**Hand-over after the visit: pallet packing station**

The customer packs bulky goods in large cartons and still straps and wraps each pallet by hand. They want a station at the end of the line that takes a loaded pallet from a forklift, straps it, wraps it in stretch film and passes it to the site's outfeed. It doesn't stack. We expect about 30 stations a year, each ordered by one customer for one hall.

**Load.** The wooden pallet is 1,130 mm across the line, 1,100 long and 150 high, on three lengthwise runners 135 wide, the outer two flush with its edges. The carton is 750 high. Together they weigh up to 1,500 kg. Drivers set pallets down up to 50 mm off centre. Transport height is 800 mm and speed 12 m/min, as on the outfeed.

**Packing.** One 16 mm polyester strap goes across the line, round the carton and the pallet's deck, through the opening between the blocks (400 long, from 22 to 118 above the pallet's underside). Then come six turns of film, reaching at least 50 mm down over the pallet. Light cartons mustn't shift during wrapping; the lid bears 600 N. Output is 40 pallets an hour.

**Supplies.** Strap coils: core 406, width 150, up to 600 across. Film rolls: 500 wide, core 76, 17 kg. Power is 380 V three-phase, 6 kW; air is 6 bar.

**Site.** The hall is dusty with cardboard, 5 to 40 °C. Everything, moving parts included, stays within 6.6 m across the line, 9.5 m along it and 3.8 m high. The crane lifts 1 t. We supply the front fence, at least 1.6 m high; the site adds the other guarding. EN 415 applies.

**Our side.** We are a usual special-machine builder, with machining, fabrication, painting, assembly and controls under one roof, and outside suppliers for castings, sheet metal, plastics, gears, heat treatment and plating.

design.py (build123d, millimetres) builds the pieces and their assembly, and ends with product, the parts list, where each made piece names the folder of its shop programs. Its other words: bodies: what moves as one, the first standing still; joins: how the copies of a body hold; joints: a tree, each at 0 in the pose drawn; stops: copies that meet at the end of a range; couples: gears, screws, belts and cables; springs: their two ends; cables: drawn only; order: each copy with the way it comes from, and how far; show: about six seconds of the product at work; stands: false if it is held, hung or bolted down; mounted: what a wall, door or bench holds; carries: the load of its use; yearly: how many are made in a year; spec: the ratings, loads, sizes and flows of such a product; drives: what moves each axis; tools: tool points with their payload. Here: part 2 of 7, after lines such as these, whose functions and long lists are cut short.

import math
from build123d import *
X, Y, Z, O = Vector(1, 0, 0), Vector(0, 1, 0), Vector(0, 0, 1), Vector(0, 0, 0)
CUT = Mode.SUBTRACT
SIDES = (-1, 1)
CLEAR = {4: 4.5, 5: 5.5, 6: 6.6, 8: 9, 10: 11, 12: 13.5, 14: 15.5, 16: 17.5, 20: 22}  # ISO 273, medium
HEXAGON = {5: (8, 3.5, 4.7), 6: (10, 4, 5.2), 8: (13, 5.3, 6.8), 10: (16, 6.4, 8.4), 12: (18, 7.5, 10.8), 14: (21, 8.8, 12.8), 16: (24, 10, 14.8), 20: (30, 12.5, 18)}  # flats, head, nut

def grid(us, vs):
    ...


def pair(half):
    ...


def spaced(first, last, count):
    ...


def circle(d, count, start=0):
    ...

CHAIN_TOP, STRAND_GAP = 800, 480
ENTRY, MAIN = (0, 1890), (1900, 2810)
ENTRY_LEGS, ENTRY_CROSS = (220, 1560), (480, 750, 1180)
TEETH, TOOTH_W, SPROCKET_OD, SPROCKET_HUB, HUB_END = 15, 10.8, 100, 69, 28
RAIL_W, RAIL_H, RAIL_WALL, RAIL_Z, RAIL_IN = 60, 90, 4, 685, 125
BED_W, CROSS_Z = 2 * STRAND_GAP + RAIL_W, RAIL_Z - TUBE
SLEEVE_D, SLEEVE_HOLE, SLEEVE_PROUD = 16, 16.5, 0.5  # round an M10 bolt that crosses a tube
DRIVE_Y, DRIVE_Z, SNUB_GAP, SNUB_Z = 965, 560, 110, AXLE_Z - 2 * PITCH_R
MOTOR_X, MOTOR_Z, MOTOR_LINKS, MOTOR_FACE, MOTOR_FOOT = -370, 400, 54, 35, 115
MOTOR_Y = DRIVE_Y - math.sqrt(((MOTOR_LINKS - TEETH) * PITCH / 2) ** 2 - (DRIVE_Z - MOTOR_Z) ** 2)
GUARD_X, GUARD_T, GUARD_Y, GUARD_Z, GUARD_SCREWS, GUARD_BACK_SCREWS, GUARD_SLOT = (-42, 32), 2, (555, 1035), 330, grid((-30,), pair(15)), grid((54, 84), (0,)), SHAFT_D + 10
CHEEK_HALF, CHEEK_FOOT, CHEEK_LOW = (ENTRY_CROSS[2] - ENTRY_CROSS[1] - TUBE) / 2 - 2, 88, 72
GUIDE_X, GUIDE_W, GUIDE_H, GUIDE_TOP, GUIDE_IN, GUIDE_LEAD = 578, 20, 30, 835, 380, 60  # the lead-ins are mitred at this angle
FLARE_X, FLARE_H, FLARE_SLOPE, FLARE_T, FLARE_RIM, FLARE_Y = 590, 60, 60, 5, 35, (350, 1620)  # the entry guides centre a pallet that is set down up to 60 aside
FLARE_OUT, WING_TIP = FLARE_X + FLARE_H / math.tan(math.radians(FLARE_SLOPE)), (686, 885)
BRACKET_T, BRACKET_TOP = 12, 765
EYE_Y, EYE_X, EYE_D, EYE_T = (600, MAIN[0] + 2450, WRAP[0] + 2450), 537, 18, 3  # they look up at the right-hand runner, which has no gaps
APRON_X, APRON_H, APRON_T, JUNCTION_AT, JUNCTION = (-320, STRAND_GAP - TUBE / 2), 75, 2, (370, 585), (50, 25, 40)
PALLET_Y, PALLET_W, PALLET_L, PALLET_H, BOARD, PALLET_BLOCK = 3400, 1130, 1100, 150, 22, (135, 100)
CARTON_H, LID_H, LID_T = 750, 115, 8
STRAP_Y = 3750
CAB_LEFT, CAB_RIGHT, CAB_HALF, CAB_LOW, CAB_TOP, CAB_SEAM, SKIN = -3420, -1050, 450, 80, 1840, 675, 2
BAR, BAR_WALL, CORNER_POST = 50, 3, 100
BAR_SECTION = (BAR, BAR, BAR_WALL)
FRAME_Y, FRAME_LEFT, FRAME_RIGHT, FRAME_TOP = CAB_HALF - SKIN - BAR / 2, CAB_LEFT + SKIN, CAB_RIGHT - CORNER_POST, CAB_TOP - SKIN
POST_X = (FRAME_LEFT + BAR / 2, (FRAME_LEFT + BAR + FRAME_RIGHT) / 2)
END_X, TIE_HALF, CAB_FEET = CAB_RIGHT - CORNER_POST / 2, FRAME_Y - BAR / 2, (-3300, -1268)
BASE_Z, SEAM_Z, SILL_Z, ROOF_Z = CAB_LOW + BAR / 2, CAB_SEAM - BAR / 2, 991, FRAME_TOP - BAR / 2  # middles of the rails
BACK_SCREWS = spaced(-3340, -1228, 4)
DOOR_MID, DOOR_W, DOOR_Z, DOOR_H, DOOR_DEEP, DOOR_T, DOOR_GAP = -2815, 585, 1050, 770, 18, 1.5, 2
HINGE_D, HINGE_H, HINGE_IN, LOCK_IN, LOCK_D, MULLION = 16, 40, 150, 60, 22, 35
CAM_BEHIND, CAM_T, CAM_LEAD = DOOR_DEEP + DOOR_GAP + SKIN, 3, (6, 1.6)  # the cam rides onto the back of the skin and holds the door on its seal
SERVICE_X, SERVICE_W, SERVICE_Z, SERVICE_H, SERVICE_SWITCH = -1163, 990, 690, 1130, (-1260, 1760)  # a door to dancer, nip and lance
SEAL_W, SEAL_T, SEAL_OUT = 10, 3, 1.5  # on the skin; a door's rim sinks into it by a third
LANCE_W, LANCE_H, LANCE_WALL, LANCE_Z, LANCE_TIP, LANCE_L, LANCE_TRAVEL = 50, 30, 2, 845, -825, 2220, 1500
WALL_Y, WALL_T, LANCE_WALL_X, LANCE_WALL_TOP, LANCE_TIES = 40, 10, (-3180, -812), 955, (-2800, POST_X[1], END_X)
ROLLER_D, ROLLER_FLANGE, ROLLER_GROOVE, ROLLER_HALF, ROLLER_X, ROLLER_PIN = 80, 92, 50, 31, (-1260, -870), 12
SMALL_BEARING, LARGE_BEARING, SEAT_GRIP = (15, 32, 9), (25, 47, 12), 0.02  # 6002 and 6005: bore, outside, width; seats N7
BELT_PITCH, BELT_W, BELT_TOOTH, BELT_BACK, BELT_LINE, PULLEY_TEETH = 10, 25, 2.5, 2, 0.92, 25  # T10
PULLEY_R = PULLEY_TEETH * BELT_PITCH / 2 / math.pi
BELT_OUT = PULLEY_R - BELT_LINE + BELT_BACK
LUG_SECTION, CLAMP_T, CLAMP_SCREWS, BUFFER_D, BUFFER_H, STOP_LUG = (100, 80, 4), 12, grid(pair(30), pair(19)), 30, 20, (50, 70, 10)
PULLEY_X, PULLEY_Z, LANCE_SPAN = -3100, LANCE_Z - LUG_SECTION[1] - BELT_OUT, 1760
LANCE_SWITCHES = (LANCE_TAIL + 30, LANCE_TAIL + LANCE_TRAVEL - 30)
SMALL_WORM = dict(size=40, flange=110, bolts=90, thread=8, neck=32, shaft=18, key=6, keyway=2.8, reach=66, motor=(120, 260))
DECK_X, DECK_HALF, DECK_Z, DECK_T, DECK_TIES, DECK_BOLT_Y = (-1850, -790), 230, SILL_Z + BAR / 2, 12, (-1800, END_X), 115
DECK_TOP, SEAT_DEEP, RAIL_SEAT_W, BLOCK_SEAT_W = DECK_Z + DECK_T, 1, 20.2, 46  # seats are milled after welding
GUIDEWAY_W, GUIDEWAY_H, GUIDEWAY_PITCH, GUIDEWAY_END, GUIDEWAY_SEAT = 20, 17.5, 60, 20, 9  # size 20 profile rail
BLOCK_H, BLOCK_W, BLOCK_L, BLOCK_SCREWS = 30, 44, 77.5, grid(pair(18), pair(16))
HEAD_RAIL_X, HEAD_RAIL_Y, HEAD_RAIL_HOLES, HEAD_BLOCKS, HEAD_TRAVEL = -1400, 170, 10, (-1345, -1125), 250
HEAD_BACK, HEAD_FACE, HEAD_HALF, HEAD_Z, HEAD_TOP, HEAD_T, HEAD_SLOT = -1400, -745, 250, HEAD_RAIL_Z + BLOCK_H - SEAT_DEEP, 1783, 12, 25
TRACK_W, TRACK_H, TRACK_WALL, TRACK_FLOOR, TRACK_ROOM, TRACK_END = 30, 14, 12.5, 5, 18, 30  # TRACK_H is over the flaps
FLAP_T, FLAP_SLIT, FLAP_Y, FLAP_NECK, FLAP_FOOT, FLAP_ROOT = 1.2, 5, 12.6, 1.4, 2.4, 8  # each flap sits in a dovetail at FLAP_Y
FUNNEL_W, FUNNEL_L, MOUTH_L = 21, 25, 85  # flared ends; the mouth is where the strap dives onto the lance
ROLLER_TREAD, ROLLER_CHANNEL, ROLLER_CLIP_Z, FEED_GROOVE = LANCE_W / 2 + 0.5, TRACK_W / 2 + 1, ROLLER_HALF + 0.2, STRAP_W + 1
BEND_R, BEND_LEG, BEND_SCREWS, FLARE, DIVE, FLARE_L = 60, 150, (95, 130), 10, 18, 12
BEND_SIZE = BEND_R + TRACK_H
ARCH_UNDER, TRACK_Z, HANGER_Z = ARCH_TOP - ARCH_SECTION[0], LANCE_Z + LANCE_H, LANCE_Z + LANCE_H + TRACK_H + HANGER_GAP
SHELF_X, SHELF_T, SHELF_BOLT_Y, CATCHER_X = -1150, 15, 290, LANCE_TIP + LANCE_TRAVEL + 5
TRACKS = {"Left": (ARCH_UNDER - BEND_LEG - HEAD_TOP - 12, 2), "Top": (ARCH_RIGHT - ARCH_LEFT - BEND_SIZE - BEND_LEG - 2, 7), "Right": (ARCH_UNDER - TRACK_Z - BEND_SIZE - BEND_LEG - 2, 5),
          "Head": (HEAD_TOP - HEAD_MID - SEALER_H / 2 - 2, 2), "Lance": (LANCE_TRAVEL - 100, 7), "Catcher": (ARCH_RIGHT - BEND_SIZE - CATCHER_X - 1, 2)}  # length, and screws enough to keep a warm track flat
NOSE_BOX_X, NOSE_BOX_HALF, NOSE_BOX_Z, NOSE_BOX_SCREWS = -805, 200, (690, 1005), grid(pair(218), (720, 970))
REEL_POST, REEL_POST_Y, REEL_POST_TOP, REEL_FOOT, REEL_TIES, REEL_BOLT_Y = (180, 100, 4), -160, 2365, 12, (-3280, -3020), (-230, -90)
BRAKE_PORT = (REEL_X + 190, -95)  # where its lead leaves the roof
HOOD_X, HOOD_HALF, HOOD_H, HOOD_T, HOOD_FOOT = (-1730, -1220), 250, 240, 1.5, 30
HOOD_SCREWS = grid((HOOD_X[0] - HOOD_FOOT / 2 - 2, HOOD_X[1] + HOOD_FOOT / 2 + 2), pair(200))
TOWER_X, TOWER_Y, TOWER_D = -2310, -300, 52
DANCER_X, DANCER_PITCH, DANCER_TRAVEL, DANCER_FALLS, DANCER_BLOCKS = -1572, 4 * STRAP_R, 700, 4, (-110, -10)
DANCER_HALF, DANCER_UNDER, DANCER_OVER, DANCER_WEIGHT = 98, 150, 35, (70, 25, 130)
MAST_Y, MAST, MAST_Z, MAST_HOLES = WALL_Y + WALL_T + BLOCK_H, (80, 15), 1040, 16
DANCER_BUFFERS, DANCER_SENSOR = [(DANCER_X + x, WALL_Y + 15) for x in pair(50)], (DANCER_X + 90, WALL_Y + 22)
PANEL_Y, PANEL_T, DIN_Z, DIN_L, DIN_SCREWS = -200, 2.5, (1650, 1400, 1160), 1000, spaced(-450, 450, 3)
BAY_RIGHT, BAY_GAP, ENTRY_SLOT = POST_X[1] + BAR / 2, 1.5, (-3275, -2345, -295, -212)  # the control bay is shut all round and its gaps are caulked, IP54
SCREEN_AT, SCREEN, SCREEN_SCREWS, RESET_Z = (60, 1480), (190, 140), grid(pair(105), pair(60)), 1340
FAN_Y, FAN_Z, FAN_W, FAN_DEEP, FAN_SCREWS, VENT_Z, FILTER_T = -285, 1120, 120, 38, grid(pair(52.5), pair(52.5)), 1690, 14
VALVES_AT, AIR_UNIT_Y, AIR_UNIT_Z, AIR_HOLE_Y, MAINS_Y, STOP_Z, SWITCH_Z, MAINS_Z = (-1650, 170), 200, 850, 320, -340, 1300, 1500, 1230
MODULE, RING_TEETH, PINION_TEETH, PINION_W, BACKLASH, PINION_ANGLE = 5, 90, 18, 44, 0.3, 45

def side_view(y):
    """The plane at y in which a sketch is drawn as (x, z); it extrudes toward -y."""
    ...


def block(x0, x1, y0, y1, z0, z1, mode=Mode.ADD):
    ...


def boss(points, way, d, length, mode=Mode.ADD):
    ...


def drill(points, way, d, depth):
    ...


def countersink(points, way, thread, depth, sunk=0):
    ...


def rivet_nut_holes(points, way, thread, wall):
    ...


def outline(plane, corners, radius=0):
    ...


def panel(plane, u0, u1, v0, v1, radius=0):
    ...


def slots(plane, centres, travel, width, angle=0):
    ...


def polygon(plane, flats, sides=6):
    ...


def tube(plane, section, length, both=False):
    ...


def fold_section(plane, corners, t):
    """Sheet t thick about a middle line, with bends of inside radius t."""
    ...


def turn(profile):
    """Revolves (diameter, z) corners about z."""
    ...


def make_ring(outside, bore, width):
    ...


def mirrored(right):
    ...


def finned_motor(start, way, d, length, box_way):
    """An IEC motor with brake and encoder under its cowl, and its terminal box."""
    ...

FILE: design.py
def make_chain_guard():
    """About the motor chain's plane, with holes for a driver below its screws. The guard's back closes it toward the motor and the far end."""
    with BuildPart() as guard:
        t, (x0, x1), high = GUARD_T, GUARD_X, CROSS_Z - GUARD_Z
        long, shaft = GUARD_Y[1] - GUARD_Y[0], DRIVE_Z - GUARD_Z
        extrude(fold_section(side_view(2 * t), [(x1 - t / 2, shaft + GUARD_SLOT / 2), (x1 - t / 2, high - t / 2), (x0, high - t / 2), (x0, t / 2), (x1, t / 2)], t), long - 2 * t, dir=Y)
        extrude(fold_section(Plane.XY.offset(2 * t + 1), [(x0, 20), (x0, t / 2), (x1 - t - 1, t / 2)], t), high - 4 * t - 2, dir=Z)
        extrude(slots(Plane.YZ.offset(x0), [((DRIVE_Y - GUARD_Y[0] + long) / 2, shaft)], GUARD_Y[1] - DRIVE_Y, GUARD_SLOT), t, both=True, mode=CUT)
        drill([(x, ENTRY_CROSS[1] + y - GUARD_Y[0], high) for x, y in GUARD_SCREWS], -Z, CLEAR[5], t)
        drill([(x, ENTRY_CROSS[1] + y - GUARD_Y[0], 0) for x, y in GUARD_SCREWS], Z, 10.5, t)
    return guard.part


def make_guard_back():
    """About the same origin as the chain guard; the gearmotor's face fills its notch."""
    with BuildPart() as back:
        t, x, high, cross = GUARD_T, GUARD_X[1] + 0.5 + GUARD_T / 2, CROSS_Z - GUARD_Z, ENTRY_CROSS[1] - GUARD_Y[0]
        end, wall = GUARD_Y[1] - GUARD_Y[0] + t, Plane.YZ.offset(x)
        extrude(fold_section(Plane.XY, [(x, 0), (x, end), (GUARD_X[0] - t / 2, end)], t), high - 2 * t - 1, dir=Z)
        extrude(fold_section(side_view(cross - 25), [(x, high - 30), (x, high - t / 2), (GUARD_BACK_SCREWS[1][0] + 15, high - t / 2)], t), 150, dir=Y)
        extrude(panel(wall, -20, MOTOR_Y - GUARD_Y[0] + 60, -20, MOTOR_Z - GUARD_Z + 95, 6), t, both=True, mode=CUT)
        extrude(slots(wall, [(DRIVE_Y - GUARD_Y[0], DRIVE_Z - GUARD_Z + 50)], 100, GUARD_SLOT, 90), t, both=True, mode=CUT)
        drill([(u, cross, high) for u, _ in GUARD_BACK_SCREWS], -Z, CLEAR[5], t)
    return back.part


def make_nip_guard():
    """About the drive shaft. Between two cheeks it shuts in a strand's sprocket and snub idlers; its ears close the cheeks' slots."""
    with BuildPart() as guard:
        t, top, floor, ear, screw = GUARD_T, CROSS_Z - DRIVE_Z - GUARD_T / 2, 3 - CHEEK_LOW, RAIL_W / 2 - 2, ENTRY_CROSS[2] - DRIVE_Y
        extrude(fold_section(Plane.YZ, mirrored([(-screw - 20, top), (2 - CHEEK_HALF, top), (3 - CHEEK_FOOT, floor)]), t), ear - 2 * t, both=True)
        extrude(fold_section(Plane.XZ, mirrored([(-ear, -SPROCKET_HUB / 2 - 3), (-ear, floor)]), t), 35, both=True)
        drill([(0, y, top + t / 2) for y in pair(screw)], -Z, CLEAR[5], t)
    return guard.part


def on_flare(z, behind=0):
    """The point (x, z) on the entry guide's sloping face, or so far behind it."""
    slope = math.radians(FLARE_SLOPE)
    return FLARE_X + (z - CHAIN_TOP) / math.tan(slope) + behind / math.sin(slope), z


def make_entry_guide():
    with BuildPart() as guide:
        t, top = FLARE_T, CHAIN_TOP + FLARE_H - FLARE_T / 2
        extrude(fold_section(side_view(0), [on_flare(CHAIN_TOP - 15, t / 2), on_flare(top, t / 2), (FLARE_OUT + FLARE_RIM, top)], t), FLARE_Y[1] - FLARE_Y[0] - BRACKET_T / 2, dir=Y)
    return guide.part


def make_main_guide():
    with BuildPart() as guide:
        long, lead = MAIN[1] - 2 * GUIDE_IN, GUIDE_W * math.tan(math.radians(GUIDE_LEAD))
        extrude(outline(Plane.XY, [(0, lead), (GUIDE_W, 0), (GUIDE_W, long), (0, long - lead)]), GUIDE_H / 2, both=True)
    return guide.part


def rib(*corners):
    """It stands on edge against the outside of a rail, clear under the pallet's runner."""
    with BuildPart() as plate:
        extrude(outline(Plane.XZ, [(BED_W / 2, BRACKET_TOP), *corners]), BRACKET_T / 2, both=True)
    return plate.part


def make_guide_bracket():
    seat, back = GUIDE_TOP - GUIDE_H, GUIDE_X + GUIDE_W
    return rib((GUIDE_X, CHAIN_TOP - 15), (GUIDE_X + 5, seat), (back, seat), (back, GUIDE_TOP - 5), (back + 20, GUIDE_TOP - 5), (back + 25, BRACKET_TOP), (BED_W / 2 + 20, RAIL_Z), (BED_W / 2, RAIL_Z))


def make_entry_bracket():
    seat = on_flare(CHAIN_TOP + FLARE_H - 15, FLARE_T)
    return rib(on_flare(CHAIN_TOP - 28, FLARE_T), seat, (seat[0] + 20, seat[1]), (seat[0] + 10, BRACKET_TOP), (BED_W / 2 + 30, RAIL_Z), (BED_W / 2, RAIL_Z))


def make_entry_wing():
    """The flared nose of an entry guide; its foot ties both flanges of the rail."""
    inner = BED_W / 2 - RAIL_W
    return rib(on_flare(CHAIN_TOP - 20), on_flare(CHAIN_TOP + FLARE_H), WING_TIP, (WING_TIP[0] - 20, CHAIN_TOP), (BED_W / 2 + 30, RAIL_Z - 30), (inner, RAIL_Z - 20), (inner, RAIL_Z), (BED_W / 2, RAIL_Z))


def make_eye_bracket():
    """The slot sets where the pallet stops."""
    with BuildPart() as bracket:
        t, out = EYE_T, EYE_X - BED_W / 2
        extrude(fold_section(side_view(0), [(t / 2, -50), (t / 2, -t / 2), (out + 20, -t / 2)], t), 35, both=True)
        extrude(slots(Plane.XY, [(out, 0)], 26, EYE_D + 0.5, 90), -t, mode=CUT)
    return bracket.part


def make_photo_eye(nose=12):
    with BuildPart() as eye:
        turn([(0, nose), (EYE_D, nose), (EYE_D, -45), (12, -48), (12, -58), (0, -58)])
        extrude(polygon(Plane.XY, 24), 4)
    return eye.part


def make_panel_nut(d, flats, high):
    with BuildPart() as nut:
        extrude(polygon(Plane.XY, flats), high)
        drill([O], Z, d, high)
    return nut.part


def make_apron():
    """A channel under the first cross member that carries the cables; about the upper edge of its front."""
    with BuildPart() as apron:
        t = APRON_T
        extrude(fold_section(Plane.YZ.offset(APRON_X[0]), [(30, -t / 2), (t / 2, -t / 2), (t / 2, t / 2 - APRON_H), (30, t / 2 - APRON_H)], t), APRON_X[1] - APRON_X[0], dir=X)
        drill([(JUNCTION_AT[0] + x, 0, JUNCTION_AT[1] - CROSS_Z) for x in JUNCTION_SCREWS] + [(x, 0, -APRON_H / 2) for x in (0, 170)], Y, CLEAR[5], t)
    return apron.part


JUNCTION_SCREWS = pair(JUNCTION[0] / 2 + 8)


def make_junction_box():
    with BuildPart() as box:
        wide, deep, high = JUNCTION
        extrude(panel(Plane.XZ, *pair(wide / 2), *pair(high / 2), 4), deep)
        extrude(panel(Plane.XZ, *pair(wide / 2 + 15), *pair(8), 4), 3)
        drill([(x, 0, 0) for x in JUNCTION_SCREWS], -Y, CLEAR[5], 3)
    return box.part


def make_pallet():
    with BuildPart() as pallet:
        (wide, long), half = PALLET_BLOCK, PALLET_W / 2
        lanes, rows = spaced(-half, half - wide, 3), spaced(0, PALLET_L - long, 3)
        for x in lanes:
            block(x, x + wide, 0, PALLET_L, 0, BOARD)
            for y in rows:
                block(x, x + wide, y, y + long, 0, PALLET_H - BOARD)
        for y in rows:
            block(-half, half, y, y + long, BOARD, 2 * BOARD)
        for y in spaced(0, PALLET_L - long, 7):
            block(-half, half, y, y + long, PALLET_H - BOARD, PALLET_H)
        for x in lanes:
            block(x, x + wide, 0, PALLET_L, PALLET_H - BOARD - 10, PALLET_H - BOARD)
    return pallet.part


def make_carton():
    with BuildPart() as carton:
        half = PALLET_W / 2
        block(-half, half, 0, PALLET_L, 0, CARTON_H - LID_T)
        block(-half - LID_T, half + LID_T, -LID_T, PALLET_L + LID_T, CARTON_H - LID_H, CARTON_H)
        block(LID_T - half, half - LID_T, LID_T, PALLET_L - LID_T, LID_T, CARTON_H - LID_T, CUT)
    return carton.part


# ---------------------------------------------------------------- strapper: cabinet


def long_rail(screws=False, feet=False):
    with BuildPart() as rail:
        tube(Plane.YZ, BAR_SECTION, FRAME_RIGHT - FRAME_LEFT)
        if screws:
            rivet_nut_holes([(x - FRAME_LEFT, BAR / 2, 0) for x in BACK_SCREWS], -Y, 6, BAR_WALL)
        if feet:
            drill([(x - FRAME_LEFT, 0, -BAR / 2) for x in CAB_FEET], Z, CLEAR[20], BAR_WALL)
    return rail.part


def make_base_rail():
    return long_rail(feet=True)


def make_long_rail():
    return long_rail()


def make_back_rail():
    return long_rail(screws=True)


def plain_tube(plane, section, length):
    with BuildPart() as length_of_tube:
        tube(plane, section, length)
    return length_of_tube.part


def make_lower_post():
    return plain_tube(Plane.XY, BAR_SECTION, SEAM_Z - BASE_Z - BAR)


def make_upper_post():
    return plain_tube(Plane.XY, BAR_SECTION, ROOF_Z - SEAM_Z - BAR)


def make_corner_post():
    return plain_tube(Plane.XY, (CORNER_POST, BAR, BAR_WALL), FRAME_TOP - CAB_LOW)


def make_sill_rail():
    return plain_tube(Plane.YZ, BAR_SECTION, POST_X[1] - POST_X[0] - BAR)


def tie(bolts=()):
    with BuildPart() as cross:
        tube(Plane.XZ, BAR_SECTION, TIE_HALF, both=True)
        if bolts:
            drill([(0, y, BAR / 2) for y in bolts], -Z, CLEAR[10], BAR_WALL)
            drill([(0, y, -BAR / 2) for y in bolts], Z, SLEEVE_HOLE, BAR_WALL)
    return cross.part


def make_tie_sleeve():
    return make_ring(SLEEVE_D, CLEAR[10], BAR - BAR_WALL + SLEEVE_PROUD)


def make_tie():
    return tie()


def make_deck_tie():
    return tie(pair(DECK_BOLT_Y))


def make_shelf_tie():
    return tie(pair(SHELF_BOLT_Y))


def make_reel_tie():
    return tie(REEL_BOLT_Y)


def make_lower_skin():
    with BuildPart() as skin:
        extrude(panel(Plane.XZ, 0, FRAME_RIGHT - FRAME_LEFT - 5, 0, CAB_SEAM - CAB_LOW - 12), SKIN / 2, both=True)
    return skin.part


def make_front_skin():
    with BuildPart() as skin:
        extrude(panel(Plane.XZ, 0, FRAME_RIGHT - FRAME_LEFT - 5, 0, FRAME_TOP - CAB_SEAM + 8), SKIN / 2, both=True)
        mid, low = DOOR_MID - FRAME_LEFT, DOOR_Z - CAB_SEAM + 8
        for side in SIDES:
            extrude(panel(Plane.XZ, *sorted((mid + side * MULLION, mid + side * (DOOR_W - 55))), low + 25, low + DOOR_H - 40, 8), SKIN, both=True, mode=CUT)
        edge, foot = SERVICE_X - FRAME_LEFT, SERVICE_Z - CAB_SEAM + 8
        extrude(panel(Plane.XZ, edge - SERVICE_W + 40, edge - MULLION, foot + 40, foot + SERVICE_H - 90, 8), SKIN, both=True, mode=CUT)
        drill([(SERVICE_SWITCH[0] - FRAME_LEFT, -SKIN, SERVICE_SWITCH[1] - CAB_SEAM + 8)], Y, EYE_D + 0.5, 2 * SKIN)
    return skin.part


def make_back_cover():
    with BuildPart() as cover:
        extrude(panel(Plane.XZ, 0, FRAME_RIGHT - FRAME_LEFT - 5, 0, FRAME_TOP - CAB_SEAM + 8), SKIN / 2, both=True)
        extrude(slots(Plane.XZ, [(x - FRAME_LEFT, z - CAB_SEAM + 8) for x, z in BACK_COVER_SCREWS], 3, 7), SKIN, both=True, mode=CUT)
    return cover.part


def make_back_sill():
    with BuildPart() as rail:
        long = POST_X[1] - POST_X[0] - BAR
        tube(Plane.YZ, BAR_SECTION, long)
        rivet_nut_holes([(x, BAR / 2, 0) for x in SILL_SCREWS], -Y, 6, BAR_WALL)
    return rail.part


SILL_SCREWS = (100, POST_X[1] - POST_X[0] - BAR - 100)
BACK_COVER_SCREWS = grid(BACK_SCREWS, (ROOF_Z,)) + [(post + BAR / 2 + x, SILL_Z) for post, x in grid(POST_X, SILL_SCREWS)]


def make_left_skin():
    with BuildPart() as skin:
        extrude(panel(Plane.YZ, *pair(CAB_HALF - SKIN), 0, FRAME_TOP - CAB_LOW), SKIN)
        drill([(0, MAINS_Y, z - CAB_LOW) for z in (STOP_Z, SWITCH_Z)], X, 22.5, SKIN)
        drill([(0, MAINS_Y, MAINS_Z - CAB_LOW)], X, 25.5, SKIN)
        drill([(0, AIR_UNIT_Y + y, AIR_UNIT_Z - CAB_LOW) for y in pair(40)], X, CLEAR[5], SKIN)
        drill([(0, FAN_Y + y, level + z - CAB_LOW) for (y, z), level in grid(FAN_SCREWS, (FAN_Z, VENT_Z))], X, CLEAR[5], SKIN)
        extrude(slots(Plane.YZ, [(FAN_Y, z + v - CAB_LOW) for z, v in grid((FAN_Z, VENT_Z), spaced(-42, 42, 8))], 76, 8), SKIN, mode=CUT)
        y, z = SCREEN_AT[0], SCREEN_AT[1] - CAB_LOW
        extrude(panel(Plane.YZ, y - SCREEN[0] / 2, y + SCREEN[0] / 2, z - SCREEN[1] / 2, z + SCREEN[1] / 2, 3), SKIN, mode=CUT)
        drill([(0, y + u, z + v) for u, v in SCREEN_SCREWS], X, CLEAR[5], SKIN)
        drill([(0, y + u, RESET_Z - CAB_LOW) for u in pair(40)], X, 22.5, SKIN)
        drill([(0, AIR_HOLE_Y, AIR_UNIT_Z - CAB_LOW)], X, 16, SKIN)
    return skin.part


def make_right_skin():
    with BuildPart() as skin:
        half, low, head, top = NOSE_BOX_HALF - 10, NOSE_BOX_Z[0] - 20 - CAB_LOW, NOSE_BOX_Z[1] - CAB_LOW, HEAD_TOP + 8 - CAB_LOW
        extrude(panel(Plane.YZ, *pair(CAB_HALF - SKIN - 8), 0, FRAME_TOP - CAB_LOW), SKIN)
        window = [(half, low), (half, head), (HEAD_HALF + 10, head), (HEAD_HALF + 10, top)]
        extrude(outline(Plane.YZ, window + [(-y, z) for y, z in window[::-1]], 4), SKIN, mode=CUT)
        drill([(0, y, z - CAB_LOW) for y, z in NOSE_BOX_SCREWS], X, CLEAR[5], SKIN)
    return skin.part


def make_roof():
    with BuildPart() as roof:
        extrude(panel(Plane.XY, 0, CAB_RIGHT - CAB_LEFT, *pair(CAB_HALF), 2), SKIN)
        drill([(x - CAB_LEFT, y, 0) for x, y in grid(REEL_TIES, REEL_BOLT_Y) + grid((END_X,), pair(SHELF_BOLT_Y))], Z, CLEAR[10], SKIN)
        drill([(x - CAB_LEFT, y, 0) for x, y in HOOD_SCREWS], Z, CLEAR[5], SKIN)
        drill([(TOWER_X - CAB_LEFT, TOWER_Y, 0)], Z, CLEAR[20], SKIN)
        drill([(BRAKE_PORT[0] - CAB_LEFT, BRAKE_PORT[1], 0)], Z, 16, SKIN)
        x0, x1 = (DANCER_X + x - CAB_LEFT for x in pair(DANCER_HALF + 8))
        extrude(outline(Plane.XY, [(x0, -50), (x1, -50), (x1, -20), (x1 + 180, -20), (x1 + 180, 20), (x1, 20), (x1, MAST_Y + 25), (x0, MAST_Y + 25)], 6), SKIN, mode=CUT)
    return roof.part


def tray_door(wide, high):
    """A tray about its middle, open toward +y."""
    with BuildPart() as door:
        t, w, h = DOOR_T, (wide - DOOR_T) / 2, (high - DOOR_T) / 2
        extrude(fold_section(Plane.XY, [(-w, DOOR_DEEP), (-w, t / 2), (w, t / 2), (w, DOOR_DEEP)], t), h - 2 * t, both=True)
        extrude(fold_section(Plane.YZ, [(DOOR_DEEP, -h), (t / 2, -h), (t / 2, h), (DOOR_DEEP, h)], t), w - 2 * t, both=True)
        drill([(LOCK_IN - wide / 2, 0, 0)], Y, LOCK_D + 0.4, t)
    return door.part


def make_door():
    return tray_door(DOOR_W, DOOR_H)


def make_service_door():
    return tray_door(SERVICE_W, SERVICE_H)


def make_door_seal():
    with BuildPart() as seal:
        w, h = DOOR_W / 2 + SEAL_OUT, DOOR_H / 2 + SEAL_OUT
        extrude(panel(Plane.XZ, *pair(w), *pair(h)), SEAL_T)
        extrude(panel(Plane.XZ, *pair(w - SEAL_W), *pair(h - SEAL_W)), SEAL_T, mode=CUT)
    return seal.part


def make_hinge_pin():
    """The half that is welded to the cabinet, which lies toward +y."""
    with BuildPart() as half:
        turn([(0, -HINGE_H), (HINGE_D, -HINGE_H), (HINGE_D, 0), (8, 0), (8, 25), (0, 25)])
        block(*pair(4), 0, DOOR_DEEP + DOOR_GAP, -HINGE_H, -2)
        block(*pair(6), DOOR_DEEP + DOOR_GAP - 3, DOOR_DEEP + DOOR_GAP, *pair(HINGE_H))
    return half.part


def make_hinge_socket():
    with BuildPart() as half:
        boss([(0, 0, 0.05)], Z, HINGE_D, HINGE_H)
        block(0, HINGE_D / 2 + 2, 0, 12, 2, HINGE_H)
        drill([O], Z, 8.1, 26)
    return half.part


def make_hinge_socket_right():
    with BuildPart() as half:
        add(mirror(make_hinge_socket(), Plane.YZ, mode=Mode.PRIVATE))
    return half.part


def make_lock_housing():
    with BuildPart() as housing:
        turn([(12.1, 4), (28, 4), (28, 0), (LOCK_D, 0), (LOCK_D, 1 - CAM_BEHIND), (12.1, 1 - CAM_BEHIND)])
    return housing.part


def make_lock_handle(lever=True):
    """It turns only with the key in its slot."""
    with BuildPart() as handle:
        top = 20 if lever else 8
        turn([(0, top), (22, top), (22, 4.1), (12, 4.1), (12, 0.9 - CAM_BEHIND), (15, 0.9 - CAM_BEHIND), (15, -CAM_BEHIND), (0, -CAM_BEHIND)])
        if lever:
            extrude(slots(Plane.XY.offset(12), [(0, -35)], 80, 16, 90), 10)
        block(*pair(1.2), *pair(4.5), top - 10, top + 2, CUT)
        block(*pair(4), *pair(4), -CAM_BEHIND, 0.5 - CAM_BEHIND - CAM_T)
        drill([(0, 0, -CAM_BEHIND - CAM_T)], Z, 6, 14)
    return handle.part


def make_lock_cam():
    with BuildPart() as cam:
        extrude(slots(Plane.XY, [(15, 0)], 30, 18), -CAM_T)
        face = cam.faces().sort_by(Axis.Z)[-1]
        chamfer(face.edges(), *CAM_LEAD, reference=face)
        boss([O], -Z, 18, CAM_T)
        block(*pair(4.05), *pair(4.05), -CAM_T, 0, CUT)
    return cam.part


def make_nose_box():
    with BuildPart() as box:
        t, deep, half = SKIN, NOSE_BOX_X - CAB_RIGHT - 1.5 * SKIN, NOSE_BOX_HALF
        extrude(fold_section(Plane.XY, [(t / 2, -half - 32), (t / 2, -half), (deep, -half), (deep, half), (t / 2, half), (t / 2, half + 32)], t), NOSE_BOX_Z[1] - NOSE_BOX_Z[0], dir=Z)
        extrude(panel(Plane.YZ.offset(deep), *pair(LANCE_W / 2 + 5), LANCE_Z - 5 - NOSE_BOX_Z[0], HANGER_Z + 4 - NOSE_BOX_Z[0], 4), t, both=True, mode=CUT)
        drill([(0, y, z - NOSE_BOX_Z[0]) for y, z in NOSE_BOX_SCREWS], X, CLEAR[5], t)
    return box.part


def hood(long, half, high):
    with BuildPart() as wrap:
        y, z = half - HOOD_T / 2, high - HOOD_T / 2
        extrude(fold_section(Plane.YZ, [(-y, 0), (-y, z), (y, z), (y, 0)], HOOD_T), long / 2, both=True)
    return wrap.part


def hood_end(half, high, screws, window):
    """It closes a hood toward +x and stands on a foot that is bent outward."""
    with BuildPart() as end:
        t = HOOD_T
        extrude(fold_section(Plane.XZ, [(HOOD_FOOT, t / 2), (t / 2, t / 2), (t / 2, high - t / 2)], t), half - t / 2, both=True)
        drill([(HOOD_FOOT / 2 + 2, y, 0) for y in pair(screws)], Z, CLEAR[5], t)
        extrude(panel(Plane.YZ, *window, 8), t, mode=CUT)
    return end.part


def make_strap_hood():
    return hood(HOOD_X[1] - HOOD_X[0], HOOD_HALF, HOOD_H)


def make_strap_hood_end():
    return hood_end(HOOD_HALF, HOOD_H, HOOD_SCREWS[1][1], (*pair(20), 160, 215))


def make_mounting_panel():
    with BuildPart() as plate:
        t, high = PANEL_T, ROOF_Z - SILL_Z - BAR
        extrude(fold_section(Plane.YZ.offset(FRAME_LEFT - DOOR_MID), [(35, t / 2), (t / 2, t / 2), (t / 2, high - t / 2), (35, high - t / 2)], t), BAY_RIGHT - FRAME_LEFT, dir=X)
        drill([(x, 0, z - DECK_Z) for x, z in grid(DIN_SCREWS, DIN_Z)], Y, CLEAR[5], t)
    return plate.part


def make_bay_floor():
    """From the left end of its back edge; it is notched round two posts."""
    with BuildPart() as floor:
        long, front, (x0, x1, y0, y1) = BAY_RIGHT - FRAME_LEFT, SKIN - CAB_HALF - PANEL_Y, ENTRY_SLOT
        notch = BAR + BAY_GAP
        extrude(outline(Plane.XY, [(0, 0), (0, front + notch), (notch, front + notch), (notch, front), (long - notch, front), (long - notch, front + notch), (long, front + notch), (long, 0)]), SKIN)
        extrude(panel(Plane.XY, x0 - FRAME_LEFT, x1 - FRAME_LEFT, y0 - PANEL_Y, y1 - PANEL_Y, 10), SKIN, mode=CUT)
    return floor.part


def make_bay_side():
    with BuildPart() as side:
        extrude(panel(Plane.YZ, SKIN + BAR - CAB_HALF - PANEL_Y, 0, 0, FRAME_TOP - BAR - DECK_Z - SKIN), -SKIN)
    return side.part


def make_bay_top():
    """It closes the gaps between the roof's ties, above the mounting panel."""
    with BuildPart() as top:
        x0 = POST_X[0] + BAR / 2
        extrude(panel(Plane.XZ, BAY_GAP, POST_X[1] - BAR / 2 - x0 - BAY_GAP, -BAR - 25, 0), SKIN)
        for x in REEL_TIES:
            extrude(panel(Plane.XZ, x - x0 - BAR / 2 - BAY_GAP, x - x0 + BAR / 2 + BAY_GAP, -BAR - BAY_GAP, 10), SKIN, mode=CUT)
    return top.part


def make_cable_entry():
    """A membrane that is buttoned into the bay's floor and pierced for each cable."""
    with BuildPart() as entry:
        x0, x1, y0, y1 = ENTRY_SLOT
        extrude(panel(Plane.XY, x0, x1, y0, y1, 10), SKIN)
        extrude(panel(Plane.XY.offset(SKIN), x0 - 6, x1 + 6, y0 - 6, y1 + 6, 16), 3)
        extrude(panel(Plane.XY, x0 - 1, x1 + 1, y0 - 1, y1 + 1, 11), -2)
        for x, y, d in ENTRY_HOLES:
            drill([(x, y - STRAP_Y, -2)], Z, d + 1, SKIN + 5)
    return entry.part


def make_filter():
    with BuildPart() as housing:
        extrude(panel(Plane.XY, *pair(FAN_W / 2 + 6), *pair(FAN_W / 2 + 6), 8), FILTER_T)
        extrude(slots(Plane.XY, [(0, y) for y in spaced(-42, 42, 8)], 76, 8), FILTER_T, mode=CUT)
        drill([(x, y, 0) for x, y in FAN_SCREWS], Z, CLEAR[5], FILTER_T)
    return housing.part


def make_operator_panel():
    with BuildPart() as screen:
        wide, high = (size / 2 for size in SCREEN)
        extrude(panel(Plane.XY, *pair(wide + 20), *pair(high + 12), 6), 6)
        extrude(panel(Plane.XY, *pair(wide - 1), *pair(high - 1), 3), -40)
        extrude(panel(Plane.XY.offset(6), *pair(wide - 15), *pair(high - 15), 2), -1, mode=CUT)
        drill([(x, y, 0) for x, y in SCREEN_SCREWS], Z, CLEAR[5], 6)
    return screen.part


def make_earth_stud():
    """Stud, ring terminal and nut are drawn as one"""
    with BuildPart() as stud:
        turn([(0, 0), (16, 0), (16, 1.5), (12, 1.5), (12, 3), (6, 3), (6, 16), (0, 16)])
        extrude(polygon(Plane.XY.offset(3), HEXAGON[6][0]), HEXAGON[6][2])
    return stud.part


def make_din_rail():
    with BuildPart() as rail:
        right = [(0, 13.5), (-6.5, 13.5), (-6.5, 17.5), (-7.5, 17.5), (-7.5, 12.5), (-1, 12.5)]
        extrude(outline(Plane.YZ, right + [(y, -z) for y, z in right[::-1]]), DIN_L / 2, both=True)
        drill([(x, 0, 0) for x in DIN_SCREWS], -Y, CLEAR[5], 1)
    return rail.part


def make_din_device(wide, high, deep):
    """A control unit that clips onto an EN 60715 rail, with a row of terminals above and below."""
    with BuildPart() as device:
        side = [(-3, high / 2), (-0.65 * deep, high / 2), (-0.65 * deep, 0.32 * high), (-deep, 0.32 * high)]
        extrude(outline(Plane.YZ, side + [(y, -z) for y, z in side[::-1]]), wide / 2, both=True)
        block(*pair(wide), -7.5, 0, *pair(17.5), CUT)
        block(*pair(0.35 * wide), -deep, 1.5 - deep, 0, 0.22 * high, CUT)
        drill([(x, -0.65 * deep, z) for x, z in grid(spaced(7 - wide / 2, wide / 2 - 7, max(2, min(8, wide // 12))), pair(0.41 * high))], Y, 5, 8)
    return device.part


def make_panel_switch(knob, high):
    """For a 22 mm hole, IEC 60947-5-1."""
    with BuildPart() as switch:
        turn([(0, high), (knob - 8, high), (knob, high - 5), (knob, high - 12), (20, high - 12), (20, 8), (30, 8), (30, 0), (22, 0), (22, -13), (20, -13), (20, -45), (0, -45)])
    return switch.part


def make_mains_gland():
    with BuildPart() as gland:
        turn([(15, 28), (24, 28), (30, 22), (30, 0), (25, 0), (25, -10), (15, -10)])
    return gland.part


def make_cabinet_fan():
    with BuildPart() as fan:
        extrude(panel(Plane.XY, *pair(FAN_W / 2), *pair(FAN_W / 2), 6), FAN_DEEP)
        drill([O], Z, FAN_W - 4, FAN_DEEP)
        drill([(x, y, 0) for x, y in FAN_SCREWS], Z, 5, 16)
        boss([(0, 0, 4)], Z, 50, FAN_DEEP - 4)
        with Locations(*[Rot(0, 0, 360 * k / 7) * Pos(38, 0, 18) * Rot(40, 0, 0) for k in range(7)]):
            Box(34, 30, 1.5)
        with Locations(*[Pos(0, 0, FAN_DEEP - 1.5) * Rot(0, 0, angle) for angle in pair(45)]):
            Box(FAN_W, 6, 3)
    return fan.part


def make_grommet(hole, wall):
    """In a wall that lies under z = 0."""
    with BuildPart() as grommet:
        turn([(hole - 6, 2), (hole + 6, 2), (hole + 6, 0), (hole, 0), (hole, -wall), (hole + 2, -wall), (hole - 1, -wall - 3), (hole - 6, -wall - 3)])
    return grommet.part


def make_air_unit():
    with BuildPart() as unit:
        block(-4, 0, *pair(50), *pair(15))
        block(-58, -4, *pair(27), *pair(25))
        boss([(-31, 0, -25)], -Z, 44, 105)
        boss([(-31, 0, 25)], Z, 36, 55)
        boss([(-58, 0, 0)], -X, 42, 20)
        drill([(0, y, 0) for y in pair(40)], -X, CLEAR[5], 4)
    return unit.part


def make_valve_block():
    with BuildPart() as valves:
        block(*pair(60), *pair(30), 0, 20)
        for x in spaced(-28, 28, 3):
            block(x - 11, x + 11, *pair(45), 20, 55)
        boss([(28, y, 55) for y in pair(22)], Z, 24, 45)
        drill([(x, 0, 0) for x in pair(50)], Z, CLEAR[5], 20)
    return valves.part


def make_tower_pole():
    with BuildPart() as pole:
        turn([(10, -16), (20, -16), (20, 0), (56, 0), (56, 8), (22, 16), (22, 160), (TOWER_D, 165), (TOWER_D, 195), (0, 195), (0, 150), (10, 150)])
    return pole.part


def make_tower_lamp():
    with BuildPart() as lamp:
        turn([(0, 0), (TOWER_D, 0), (TOWER_D, 66), (TOWER_D - 4, 68), (0, 68)])
    return lamp.part


# ---------------------------------------------------------------- strapper: lance, and the drive parts that other axes share


def track_screws(name):
    length, count = TRACKS[name]
    return spaced(TRACK_END, length - (3 if name == "Left" else 1) * TRACK_END, count)


def funnels(name):
    """Each flared end of a track: its x, the way inward and its length."""
    return [(0, 1, FUNNEL_L), (TRACKS[name][0], -1, MOUTH_L if name == "Lance" else FUNNEL_L)]


def flap_span(name):
    return TRACK_H, TRACKS[name][0] - (MOUTH_L if name == "Lance" else TRACK_H)


def dovetail():
    return [(FLAP_Y + side * wide / 2, z) for side, wide, z in ((1, FLAP_NECK, TRACK_WALL), (1, FLAP_FOOT, FLAP_ROOT), (-1, FLAP_FOOT, FLAP_ROOT), (-1, FLAP_NECK, TRACK_WALL))]


def track_section():
    return mirrored([(TRACK_W / 2, 0), (TRACK_W / 2, TRACK_WALL), *dovetail(), (TRACK_ROOM / 2, TRACK_WALL), (TRACK_ROOM / 2, TRACK_FLOOR)])


def strap_track(name):
    """An open channel along x, wider than the strap. Its sloping, flared ends lead the strap's tip in."""
    long = TRACKS[name][0]
    with BuildPart() as track:
        extrude(outline(Plane.YZ, track_section()), long)
        extrude(outline(Plane.XZ, [(0, 0), (long, 0), (long - TRACK_H, TRACK_H), (TRACK_H, TRACK_H)]), TRACK_W, both=True, mode=Mode.INTERSECT)
        for end, inward, deep in funnels(name):
            extrude(outline(Plane.XY.offset(TRACK_FLOOR), [(end, FUNNEL_W / 2), (end + inward * deep, TRACK_ROOM / 2), (end + inward * deep, -TRACK_ROOM / 2), (end, -FUNNEL_W / 2)]), TRACK_H, mode=CUT)
        countersink([(x, 0, TRACK_FLOOR) for x in track_screws(name)], -Z, 4, TRACK_FLOOR)
    return track.part


def strap_flap(name):
    """Two of these elastic flaps, 85 Shore A, close a track. The tightened strap folds them outward with about 0.5 N a millimetre, peels out through 21 of opening, and they spring shut."""
    first, last = flap_span(name)
    with BuildPart() as flap:
        inner, under = FLAP_Y - FLAP_NECK / 2, TRACK_H - FLAP_T
        extrude(outline(Plane.YZ, [*dovetail(), (inner, under), (FLAP_SLIT / 2, under), (FLAP_SLIT / 2, TRACK_H), (inner + FLAP_NECK, TRACK_H)]), (last - first) / 2, both=True)
    return flap.part


def make_left_flap():
    return strap_flap("Left")


def make_top_flap():
    return strap_flap("Top")


def make_right_flap():
    return strap_flap("Right")


def make_head_flap():
    return strap_flap("Head")


def make_lance_flap():
    return strap_flap("Lance")


def make_catcher_flap():
    return strap_flap("Catcher")


def make_left_track():
    return strap_track("Left")


def make_top_track():
    return strap_track("Top")


def make_right_track():
    return strap_track("Right")


def make_head_track():
    return strap_track("Head")


def make_lance_track():
    return strap_track("Lance")


def make_catcher_track():
    return strap_track("Catcher")


def bend_line(edge, flare=0):
    """From the long leg's end round to the short one's, flared at both; the arc lies between the third and fourth corner."""
    r, slope = BEND_SIZE - edge, math.tan(math.radians(flare))
    x, y = BEND_SIZE - r * math.sin(math.radians(flare)), BEND_SIZE - r * math.cos(math.radians(flare))
    return [(edge - FLARE_L * slope, BEND_LEG), (edge, BEND_LEG - FLARE_L), (edge, BEND_SIZE), (x, y), (BEND_SIZE, y - (BEND_SIZE - x) * slope)]


def bend_outline(edge, flare=0):
    corners = bend_line(edge, flare)
    with BuildSketch() as sketch:
        with BuildLine():
            Polyline(*corners[3:5 if flare else 4], (BEND_SIZE, BEND_LEG), *corners[:3])
            RadiusArc(corners[2], corners[3], edge - BEND_SIZE)
        make_face()
    return sketch.sketch


def track_bend(flare):
    """The corner lies at the origin, the long leg along y."""
    with BuildPart() as bend:
        block(0, BEND_SIZE, 0, BEND_LEG, *pair(TRACK_W / 2))
        extrude(bend_outline(TRACK_H), TRACK_W / 2, both=True, mode=CUT)
        extrude(bend_outline(TRACK_FLOOR, flare), TRACK_ROOM / 2, both=True, mode=CUT)
        countersink([(TRACK_FLOOR, y, 0) for y in BEND_SCREWS], -X, 4, TRACK_FLOOR)
    return bend.part


def make_track_bend():
    """The strap enters at its flared short end and leaves along the long leg."""
    return track_bend(FLARE)

def make_lance_bend():
    """The strap leaves its short end pointing down: it meets the lance track's floor 50 further on, and is under the flaps after 66."""
    return track_bend(DIVE)


def make_lance():
    """From its tip toward -x."""
    with BuildPart() as lance:
        tube(Plane.YZ, (LANCE_W, LANCE_H, LANCE_WALL), -LANCE_L)
        rivet_nut_holes([(-x, 0, LANCE_H / 2) for x in track_screws("Lance")], -Z, 4, LANCE_WALL)
    return lance.part


def belt_lug(y0, y1):
    """The belt lies against its face z = 0."""
    with BuildPart() as lug:
        tube(Plane((0, y1, LUG_SECTION[1] / 2), x_dir=X, z_dir=-Y), LUG_SECTION, y1 - y0)
        drill([(x, y, 0) for x, y in CLAMP_SCREWS], Z, CLEAR[6], LUG_SECTION[2])
    return lug.part


def make_lance_lug():
    return belt_lug(*pair(LANCE_W / 2))


def make_belt_clamp():
    """The ribs in its channel, which lie between the belt's teeth, are not drawn"""
    with BuildPart() as clamp:
        block(*pair(40), *pair(25), -BELT_BACK - CLAMP_T, 0)
        block(*pair(40), *pair(BELT_W / 2 + 0.5), -BELT_BACK - BELT_TOOTH, 0, CUT)
        drill([(x, y, 0) for x, y in CLAMP_SCREWS], -Z, CLEAR[6], 2 * CLAMP_T)
    return clamp.part


def worm_bolts(worm):
    return circle(worm["bolts"], 4, 45)


ROLLER_AXES = grid(ROLLER_X, (LANCE_Z - ROLLER_D / 2, LANCE_Z + LANCE_H + ROLLER_D / 2 + 0.2))


def make_lance_wall():
    """From its lower left corner."""
    with BuildPart() as wall:
        x0, z0 = LANCE_WALL_X[0], CAB_SEAM
        hole = lambda points, d: drill([(x - x0, 0, z - z0) for x, z in points], Y, d, WALL_T)
        extrude(panel(Plane.XZ, 0, LANCE_WALL_X[1] - x0, 0, LANCE_WALL_TOP - z0, 5), -WALL_T)
        for x in spaced(-2850, -1950, 4):
            extrude(panel(Plane.XZ, x - x0, x + 250 - x0, 60, 220, 25), -WALL_T, mode=CUT)
        hole(ROLLER_AXES[::2], CLEAR[ROLLER_PIN])
        extrude(slots(Plane.XZ, [(x - x0, z + 30 - z0) for x, z in ROLLER_AXES[1::2]], 62, CLEAR[ROLLER_PIN], 90), -WALL_T, mode=CUT)
        hole([(PULLEY_X, PULLEY_Z)], SMALL_WORM["shaft"] + 12)
        hole([(PULLEY_X + u, PULLEY_Z + v) for u, v in worm_bolts(SMALL_WORM)], CLEAR[8])
        hole([(x, LANCE_Z + LANCE_H / 2) for x in LANCE_SWITCHES], EYE_D + 0.5)
        extrude(slots(Plane.XZ, [(PULLEY_X + LANCE_SPAN - x0, PULLEY_Z - z0)], 16, CLEAR[12]), -WALL_T, mode=CUT)
    return wall.part


def make_stop_lug():
    """Its edge y = 0 is welded on; the buffer stands WALL_Y from it."""
    with BuildPart() as lug:
        extrude(panel(Plane.XY, *pair(STOP_LUG[0] / 2), -STOP_LUG[1], 0, 3), -STOP_LUG[2])
        drill([(0, -WALL_Y, 0)], -Z, 8, STOP_LUG[2])
    return lug.part


def make_buffer(d=BUFFER_D, high=BUFFER_H):
    with BuildPart() as buffer:
        turn([(0, high), (d - 4, high), (d, high - 2), (d, 0), (8, 0), (8, -12), (0, -12)])
    return buffer.part


def flanged_roller(middle):
    """Its flanges guide the lance."""
    with BuildPart() as roller:
        _, seat, wide = SMALL_BEARING
        side = [*middle, (ROLLER_D, ROLLER_TREAD), (ROLLER_FLANGE, ROLLER_TREAD), (ROLLER_FLANGE, ROLLER_HALF - 1), (ROLLER_FLANGE - 2, ROLLER_HALF),
                (seat + 1, ROLLER_HALF), (seat - SEAT_GRIP, ROLLER_HALF - 0.5), (seat - SEAT_GRIP, ROLLER_HALF - wide), (seat - 6, ROLLER_HALF - wide)]
        turn(side + [(d, -z) for d, z in side[::-1]])
    return roller.part


def make_support_roller():
    return flanged_roller([])


def make_guide_roller():
    """Its groove clears the track on the lance, or leads the strap."""
    return flanged_roller([(ROLLER_GROOVE, ROLLER_CHANNEL), (ROLLER_D, ROLLER_CHANNEL)])


def journal(bearing, end, shoulder):
    """Corners of a bearing seat from a shoulder to a DIN 471 groove just past its end."""
    bore, (groove, wide) = bearing[0], CIRCLIPS[bearing[0]][:2]
    return [(0, end + 5), (bore - 1, end + 5), (bore, end + 4.5), (bore, end + wide + 0.3), (groove, end + wide + 0.3), (groove, end), (bore, end), (bore, shoulder)]


CIRCLIPS = {15: (14.3, 1, 20), 25: (23.9, 1.2, 31)}  # groove, thickness, outside


def make_roller_pin():
    """A tommy bar in its collar holds it while the nut is tightened."""
    with BuildPart() as pin:
        tail = -WALL_Y - WALL_T - 15
        turn(journal(SMALL_BEARING, ROLLER_CLIP_Z, -ROLLER_HALF) + [(19, -ROLLER_HALF), (19, -ROLLER_HALF - 2), (24, -ROLLER_HALF - 2), (24, -WALL_Y), (9.5, -WALL_Y), (9.5, -WALL_Y - 4), (ROLLER_PIN, -WALL_Y - 4),
                                                                        (ROLLER_PIN, tail + 1), (ROLLER_PIN - 2, tail), (0, tail)])
        drill([(12, 0, 3.5 - WALL_Y)], -X, 4, 8)
    return pin.part


def make_circlip(bore):
    groove, wide, outside = CIRCLIPS[bore]
    with BuildPart() as clip:
        turn([(groove, 0), (outside, 0), (outside, wide), (groove, wide)])
        block(0, outside, *pair(1.5), 0, wide, CUT)
    return clip.part


def timing_belt(span):
    """Round pulleys at the origin and at x = span; a tooth stands half a pitch past the top of the first."""
    half = PULLEY_TEETH * BELT_PITCH / 2

    def point(s, depth):
        r, far = PULLEY_R - BELT_LINE - depth, s % (2 * span + 2 * half) >= span + half
        s = s % (span + half)
        p = Vector(s - span / 2, r) if s <= span else Vector(span / 2, 0) + Vector(0, r).rotate(Axis.Z, -180 * (s - span) / half)
        p = -p if far else p
        return p.X + span / 2, p.Y

    teeth = [point((k + 0.5) * BELT_PITCH + u, depth) for k in range(round(2 * (span + half) / BELT_PITCH)) for u, depth in ((-2.65, 0), (-1.75, BELT_TOOTH), (1.75, BELT_TOOTH), (2.65, 0))]
    with BuildPart() as belt:
        back = slots(Plane.XY, [(span / 2, 0)], span, 2 * BELT_OUT).face().outer_wire()
        extrude(Face(back, [Wire.make_polygon(teeth)]).moved(Pos(0, 0, -BELT_W / 2)), BELT_W, dir=Z)
    return belt.part


def make_lance_belt():
    return timing_belt(LANCE_SPAN)


def pulley_rim():
    """Teeth and flanges about z, in phase with the belt."""
    r, step = PULLEY_R - BELT_LINE - 0.1, 360 / PULLEY_TEETH
    corners = [Vector(0, r - depth).rotate(Axis.Z, -(k + 0.5 + u / BELT_PITCH) * step) for k in range(PULLEY_TEETH) for u, depth in ((-3.2, 0), (-2.1, BELT_TOOTH + 0.1), (2.1, BELT_TOOTH + 0.1), (3.2, 0))]
    extrude(outline(Plane.XY, [(p.X, p.Y) for p in corners]), BELT_W / 2 + 1, both=True)
    for side in SIDES:
        boss([(0, 0, side * (BELT_W / 2 + 1))], side * Z, 86, 1.5)


def keyed_hub(worm):
    """A hub toward -z, bored and keyed for a worm gearmotor, with a set screw opposite the key."""
    boss([O], -Z, 46, WALL_Y - 10)
    drill([(0, 0, WALL_Y)], -Z, worm["shaft"], 2 * WALL_Y)
    block(0, worm["shaft"] / 2 + worm["keyway"], *pair(worm["key"] / 2), *pair(WALL_Y), CUT)
    drill([(0, 0, 18 - WALL_Y)], -X, 6, 23)


def make_drive_pulley():
    with BuildPart() as pulley:
        pulley_rim()
        keyed_hub(SMALL_WORM)
    return pulley.part


def make_idler_pulley():
    with BuildPart() as pulley:
        pulley_rim()
        drill([(0, 0, WALL_Y)], -Z, 37, 2 * WALL_Y)
    return pulley.part


def make_idler_core(wall=WALL_Y):
    """The fixed part of an idler: inner rings, seals and the spacer to the wall."""
    with BuildPart() as core:
        seal = BELT_W / 2 + 2.6
        turn([(12.2, 20), (24, 20), (24, seal + 1), (41, seal + 1), (41, seal), (36.9, seal), (36.9, -seal), (41, -seal), (41, -seal - 1), (24, -seal - 1), (24, -wall), (12.2, -wall)])
    return core.part


def make_worm_gearmotor(worm):
    """Its flange lies on z = 0, the motor toward +x."""
    size, (d, long) = worm["size"], worm["motor"]
    mid = -worm["neck"] - 0.9 * size
    with BuildPart() as motor:
        boss([O], -Z, worm["flange"], 12)
        boss([O], -Z, 1.6 * size, worm["neck"])
        extrude(panel(Plane.XY.offset(mid), *pair(1.2 * size), -1.2 * size, 1.8 * size, 12), 0.9 * size, both=True)
        boss([(size, size, mid)], X, 1.5 * size, 0.6 * size)
        finned_motor((1.6 * size, size, mid), X, d, long, Y)
        drill([O], -Z, worm["shaft"] + 7.1, 2 * size)
        drill([(0, 0, -30)], -Z, worm["shaft"] + 17.1, 20.1)
        drill([(u, v, 0) for u, v in worm_bolts(worm)], -Z, worm["thread"], 12)
    return motor.part


def make_worm_shaft(worm):
    d, size, reach = worm["shaft"], worm["size"], worm["reach"]
    shoulder = reach - 46 if worm is SMALL_WORM else reach - PINION_W + 0.5
    with BuildPart() as shaft:
        turn([(0, reach), (d, reach), (d, shoulder), (d + 7, shoulder), (d + 7, -30.05), (d + 17, -30.05), (d + 17, -50.05), (d + 7, -50.05), (d + 7, 1 - 2 * size), (0, 1 - 2 * size)])
        block(0, d / 2 + 2.5, *pair(worm["key"] / 2), shoulder + 4, reach - 4)
        drill([(0, 0, reach)], -Z, 8, 19)
    return shaft.part


# ---------------------------------------------------------------- strapper: head


def guideway_holes(count):
    return [GUIDEWAY_END + GUIDEWAY_PITCH * k for k in range(count)]


def guideway_outline(play=0):
    half, waist = GUIDEWAY_W / 2 + play, 7.3 + play
    right = [(half, 0), (half, 5), (waist, 7.5), (waist, 10.5), (half, 13), (half, GUIDEWAY_H + play)]
    return outline(Plane.YZ, right + [(-y, z) for y, z in right[::-1]])


def make_guideway(holes):
    with BuildPart() as rail:
        extrude(guideway_outline(), guideway_holes(holes)[-1] + GUIDEWAY_END)
        drill([(x, 0, 0) for x in guideway_holes(holes)], Z, 6, GUIDEWAY_H)
        drill([(x, 0, GUIDEWAY_SEAT) for x in guideway_holes(holes)], Z, 9.5, GUIDEWAY_H)
    return rail.part


def make_guideway_block():
    with BuildPart() as carriage:
        block(*pair(25.25), *pair(BLOCK_W / 2), 4.6, BLOCK_H)
        block(*pair(BLOCK_L / 2), *pair(BLOCK_W / 2 - 1), 5, BLOCK_H - 1)
        extrude(guideway_outline(0.05), BLOCK_L, both=True, mode=CUT)
        drill([(x, y, BLOCK_H) for x, y in BLOCK_SCREWS], -Z, 5, 7)
    return carriage.part


def make_air_cylinder(ram):
    """Its front face lies on z = 0, the rod toward +z."""
    cap, body = ram["cap"] / 2, ram["body"]
    with BuildPart() as cylinder:
        extrude(panel(Plane.XY, *pair(cap - 2), *pair(cap - 2), 12), -body)
        for z in (0, ram["cap_l"] - body):
            extrude(panel(Plane.XY.offset(z), *pair(cap), *pair(cap), 5), -ram["cap_l"])
            boss([(0, cap, z - ram["cap_l"] / 2)], Y, 16, 14)
        if "lock" in ram:
            boss([(0, cap - 2, -ram["lock"])], Y, 16, 16)
        for z in (-ram["cap_l"] - 30, ram["cap_l"] + 5 - body):
            block(cap - 2, cap + 2, *pair(3), z, z + 25)
        boss([O], Z, *ram["collar"])
        drill([(0, 0, ram["collar"][1])], -Z, ram["rod"] + 0.1, ram["collar"][1] + body - ram["cap_l"])
        drill([(0, 0, ram["cap_l"] - body)], Z, ram["bore"], ram["stroke"] + 30)
        drill([(x, y, 0) for x, y in grid(pair(ram["bolts"] / 2), pair(ram["bolts"] / 2))], -Z, ram["thread"], 16)
    return cylinder.part


def make_piston_rod(ram):
    (tip, tip_l), back = ram["tip"], ram["cap_l"] - ram["body"]
    with BuildPart() as rod:
        turn([(0, ram["shoulder"] + tip_l), (tip, ram["shoulder"] + tip_l), (tip, ram["shoulder"]), (ram["rod"], ram["shoulder"]), (ram["rod"], back + 30), (ram["bore"] - 0.1, back + 30), (ram["bore"] - 0.1, back), (0, back)])
    return rod.part


HEAD_RAIL_SCREWS = grid([HEAD_RAIL_X + x for x in guideway_holes(HEAD_RAIL_HOLES)], pair(HEAD_RAIL_Y))
HEAD_BLOCK_SCREWS = [(x + u, y + v) for x, y in grid(HEAD_BLOCKS, pair(HEAD_RAIL_Y)) for u, v in BLOCK_SCREWS]
VALVE_SCREWS = [(VALVES_AT[0] + x, VALVES_AT[1]) for x in pair(50)]


def make_deck(seats=True):
    """From the middle of its right-hand edge."""
    with BuildPart() as deck:
        x0 = DECK_X[1]
        extrude(panel(Plane.XY, DECK_X[0] - x0, 0, *pair(DECK_HALF), 8), DECK_T)
        for left, right, near, far in ((-1340, -1160, -110, 110), (-1040, -850, -110, 110), (-1750, -1480, -180, -30)):
            extrude(panel(Plane.XY, left - x0, right - x0, near, far, 25), DECK_T, mode=CUT)
        drill([(x - x0, y, 0) for x, y in grid(DECK_TIES, pair(DECK_BOLT_Y))], Z, CLEAR[10], DECK_T)
        drill([(x - x0, y, 0) for x, y in HEAD_RAIL_SCREWS + VALVE_SCREWS], Z, 5, DECK_T)
        drill([(x - x0, y, 0) for x, y in DANCER_BUFFERS], Z, 8, DECK_T)
        drill([(DANCER_SENSOR[0] - x0, DANCER_SENSOR[1], 0)], Z, EYE_D + 0.5, DECK_T)
        if seats:
            extrude(slots(Plane.XY.offset(DECK_T), [(0, y) for y in pair(HEAD_RAIL_Y)], 2 * (x0 - HEAD_RAIL_X + 5), RAIL_SEAT_W), -SEAT_DEEP, mode=CUT)
    return deck.part


def ram_bolts(ram):
    return grid(pair(ram["bolts"] / 2), pair(ram["bolts"] / 2))
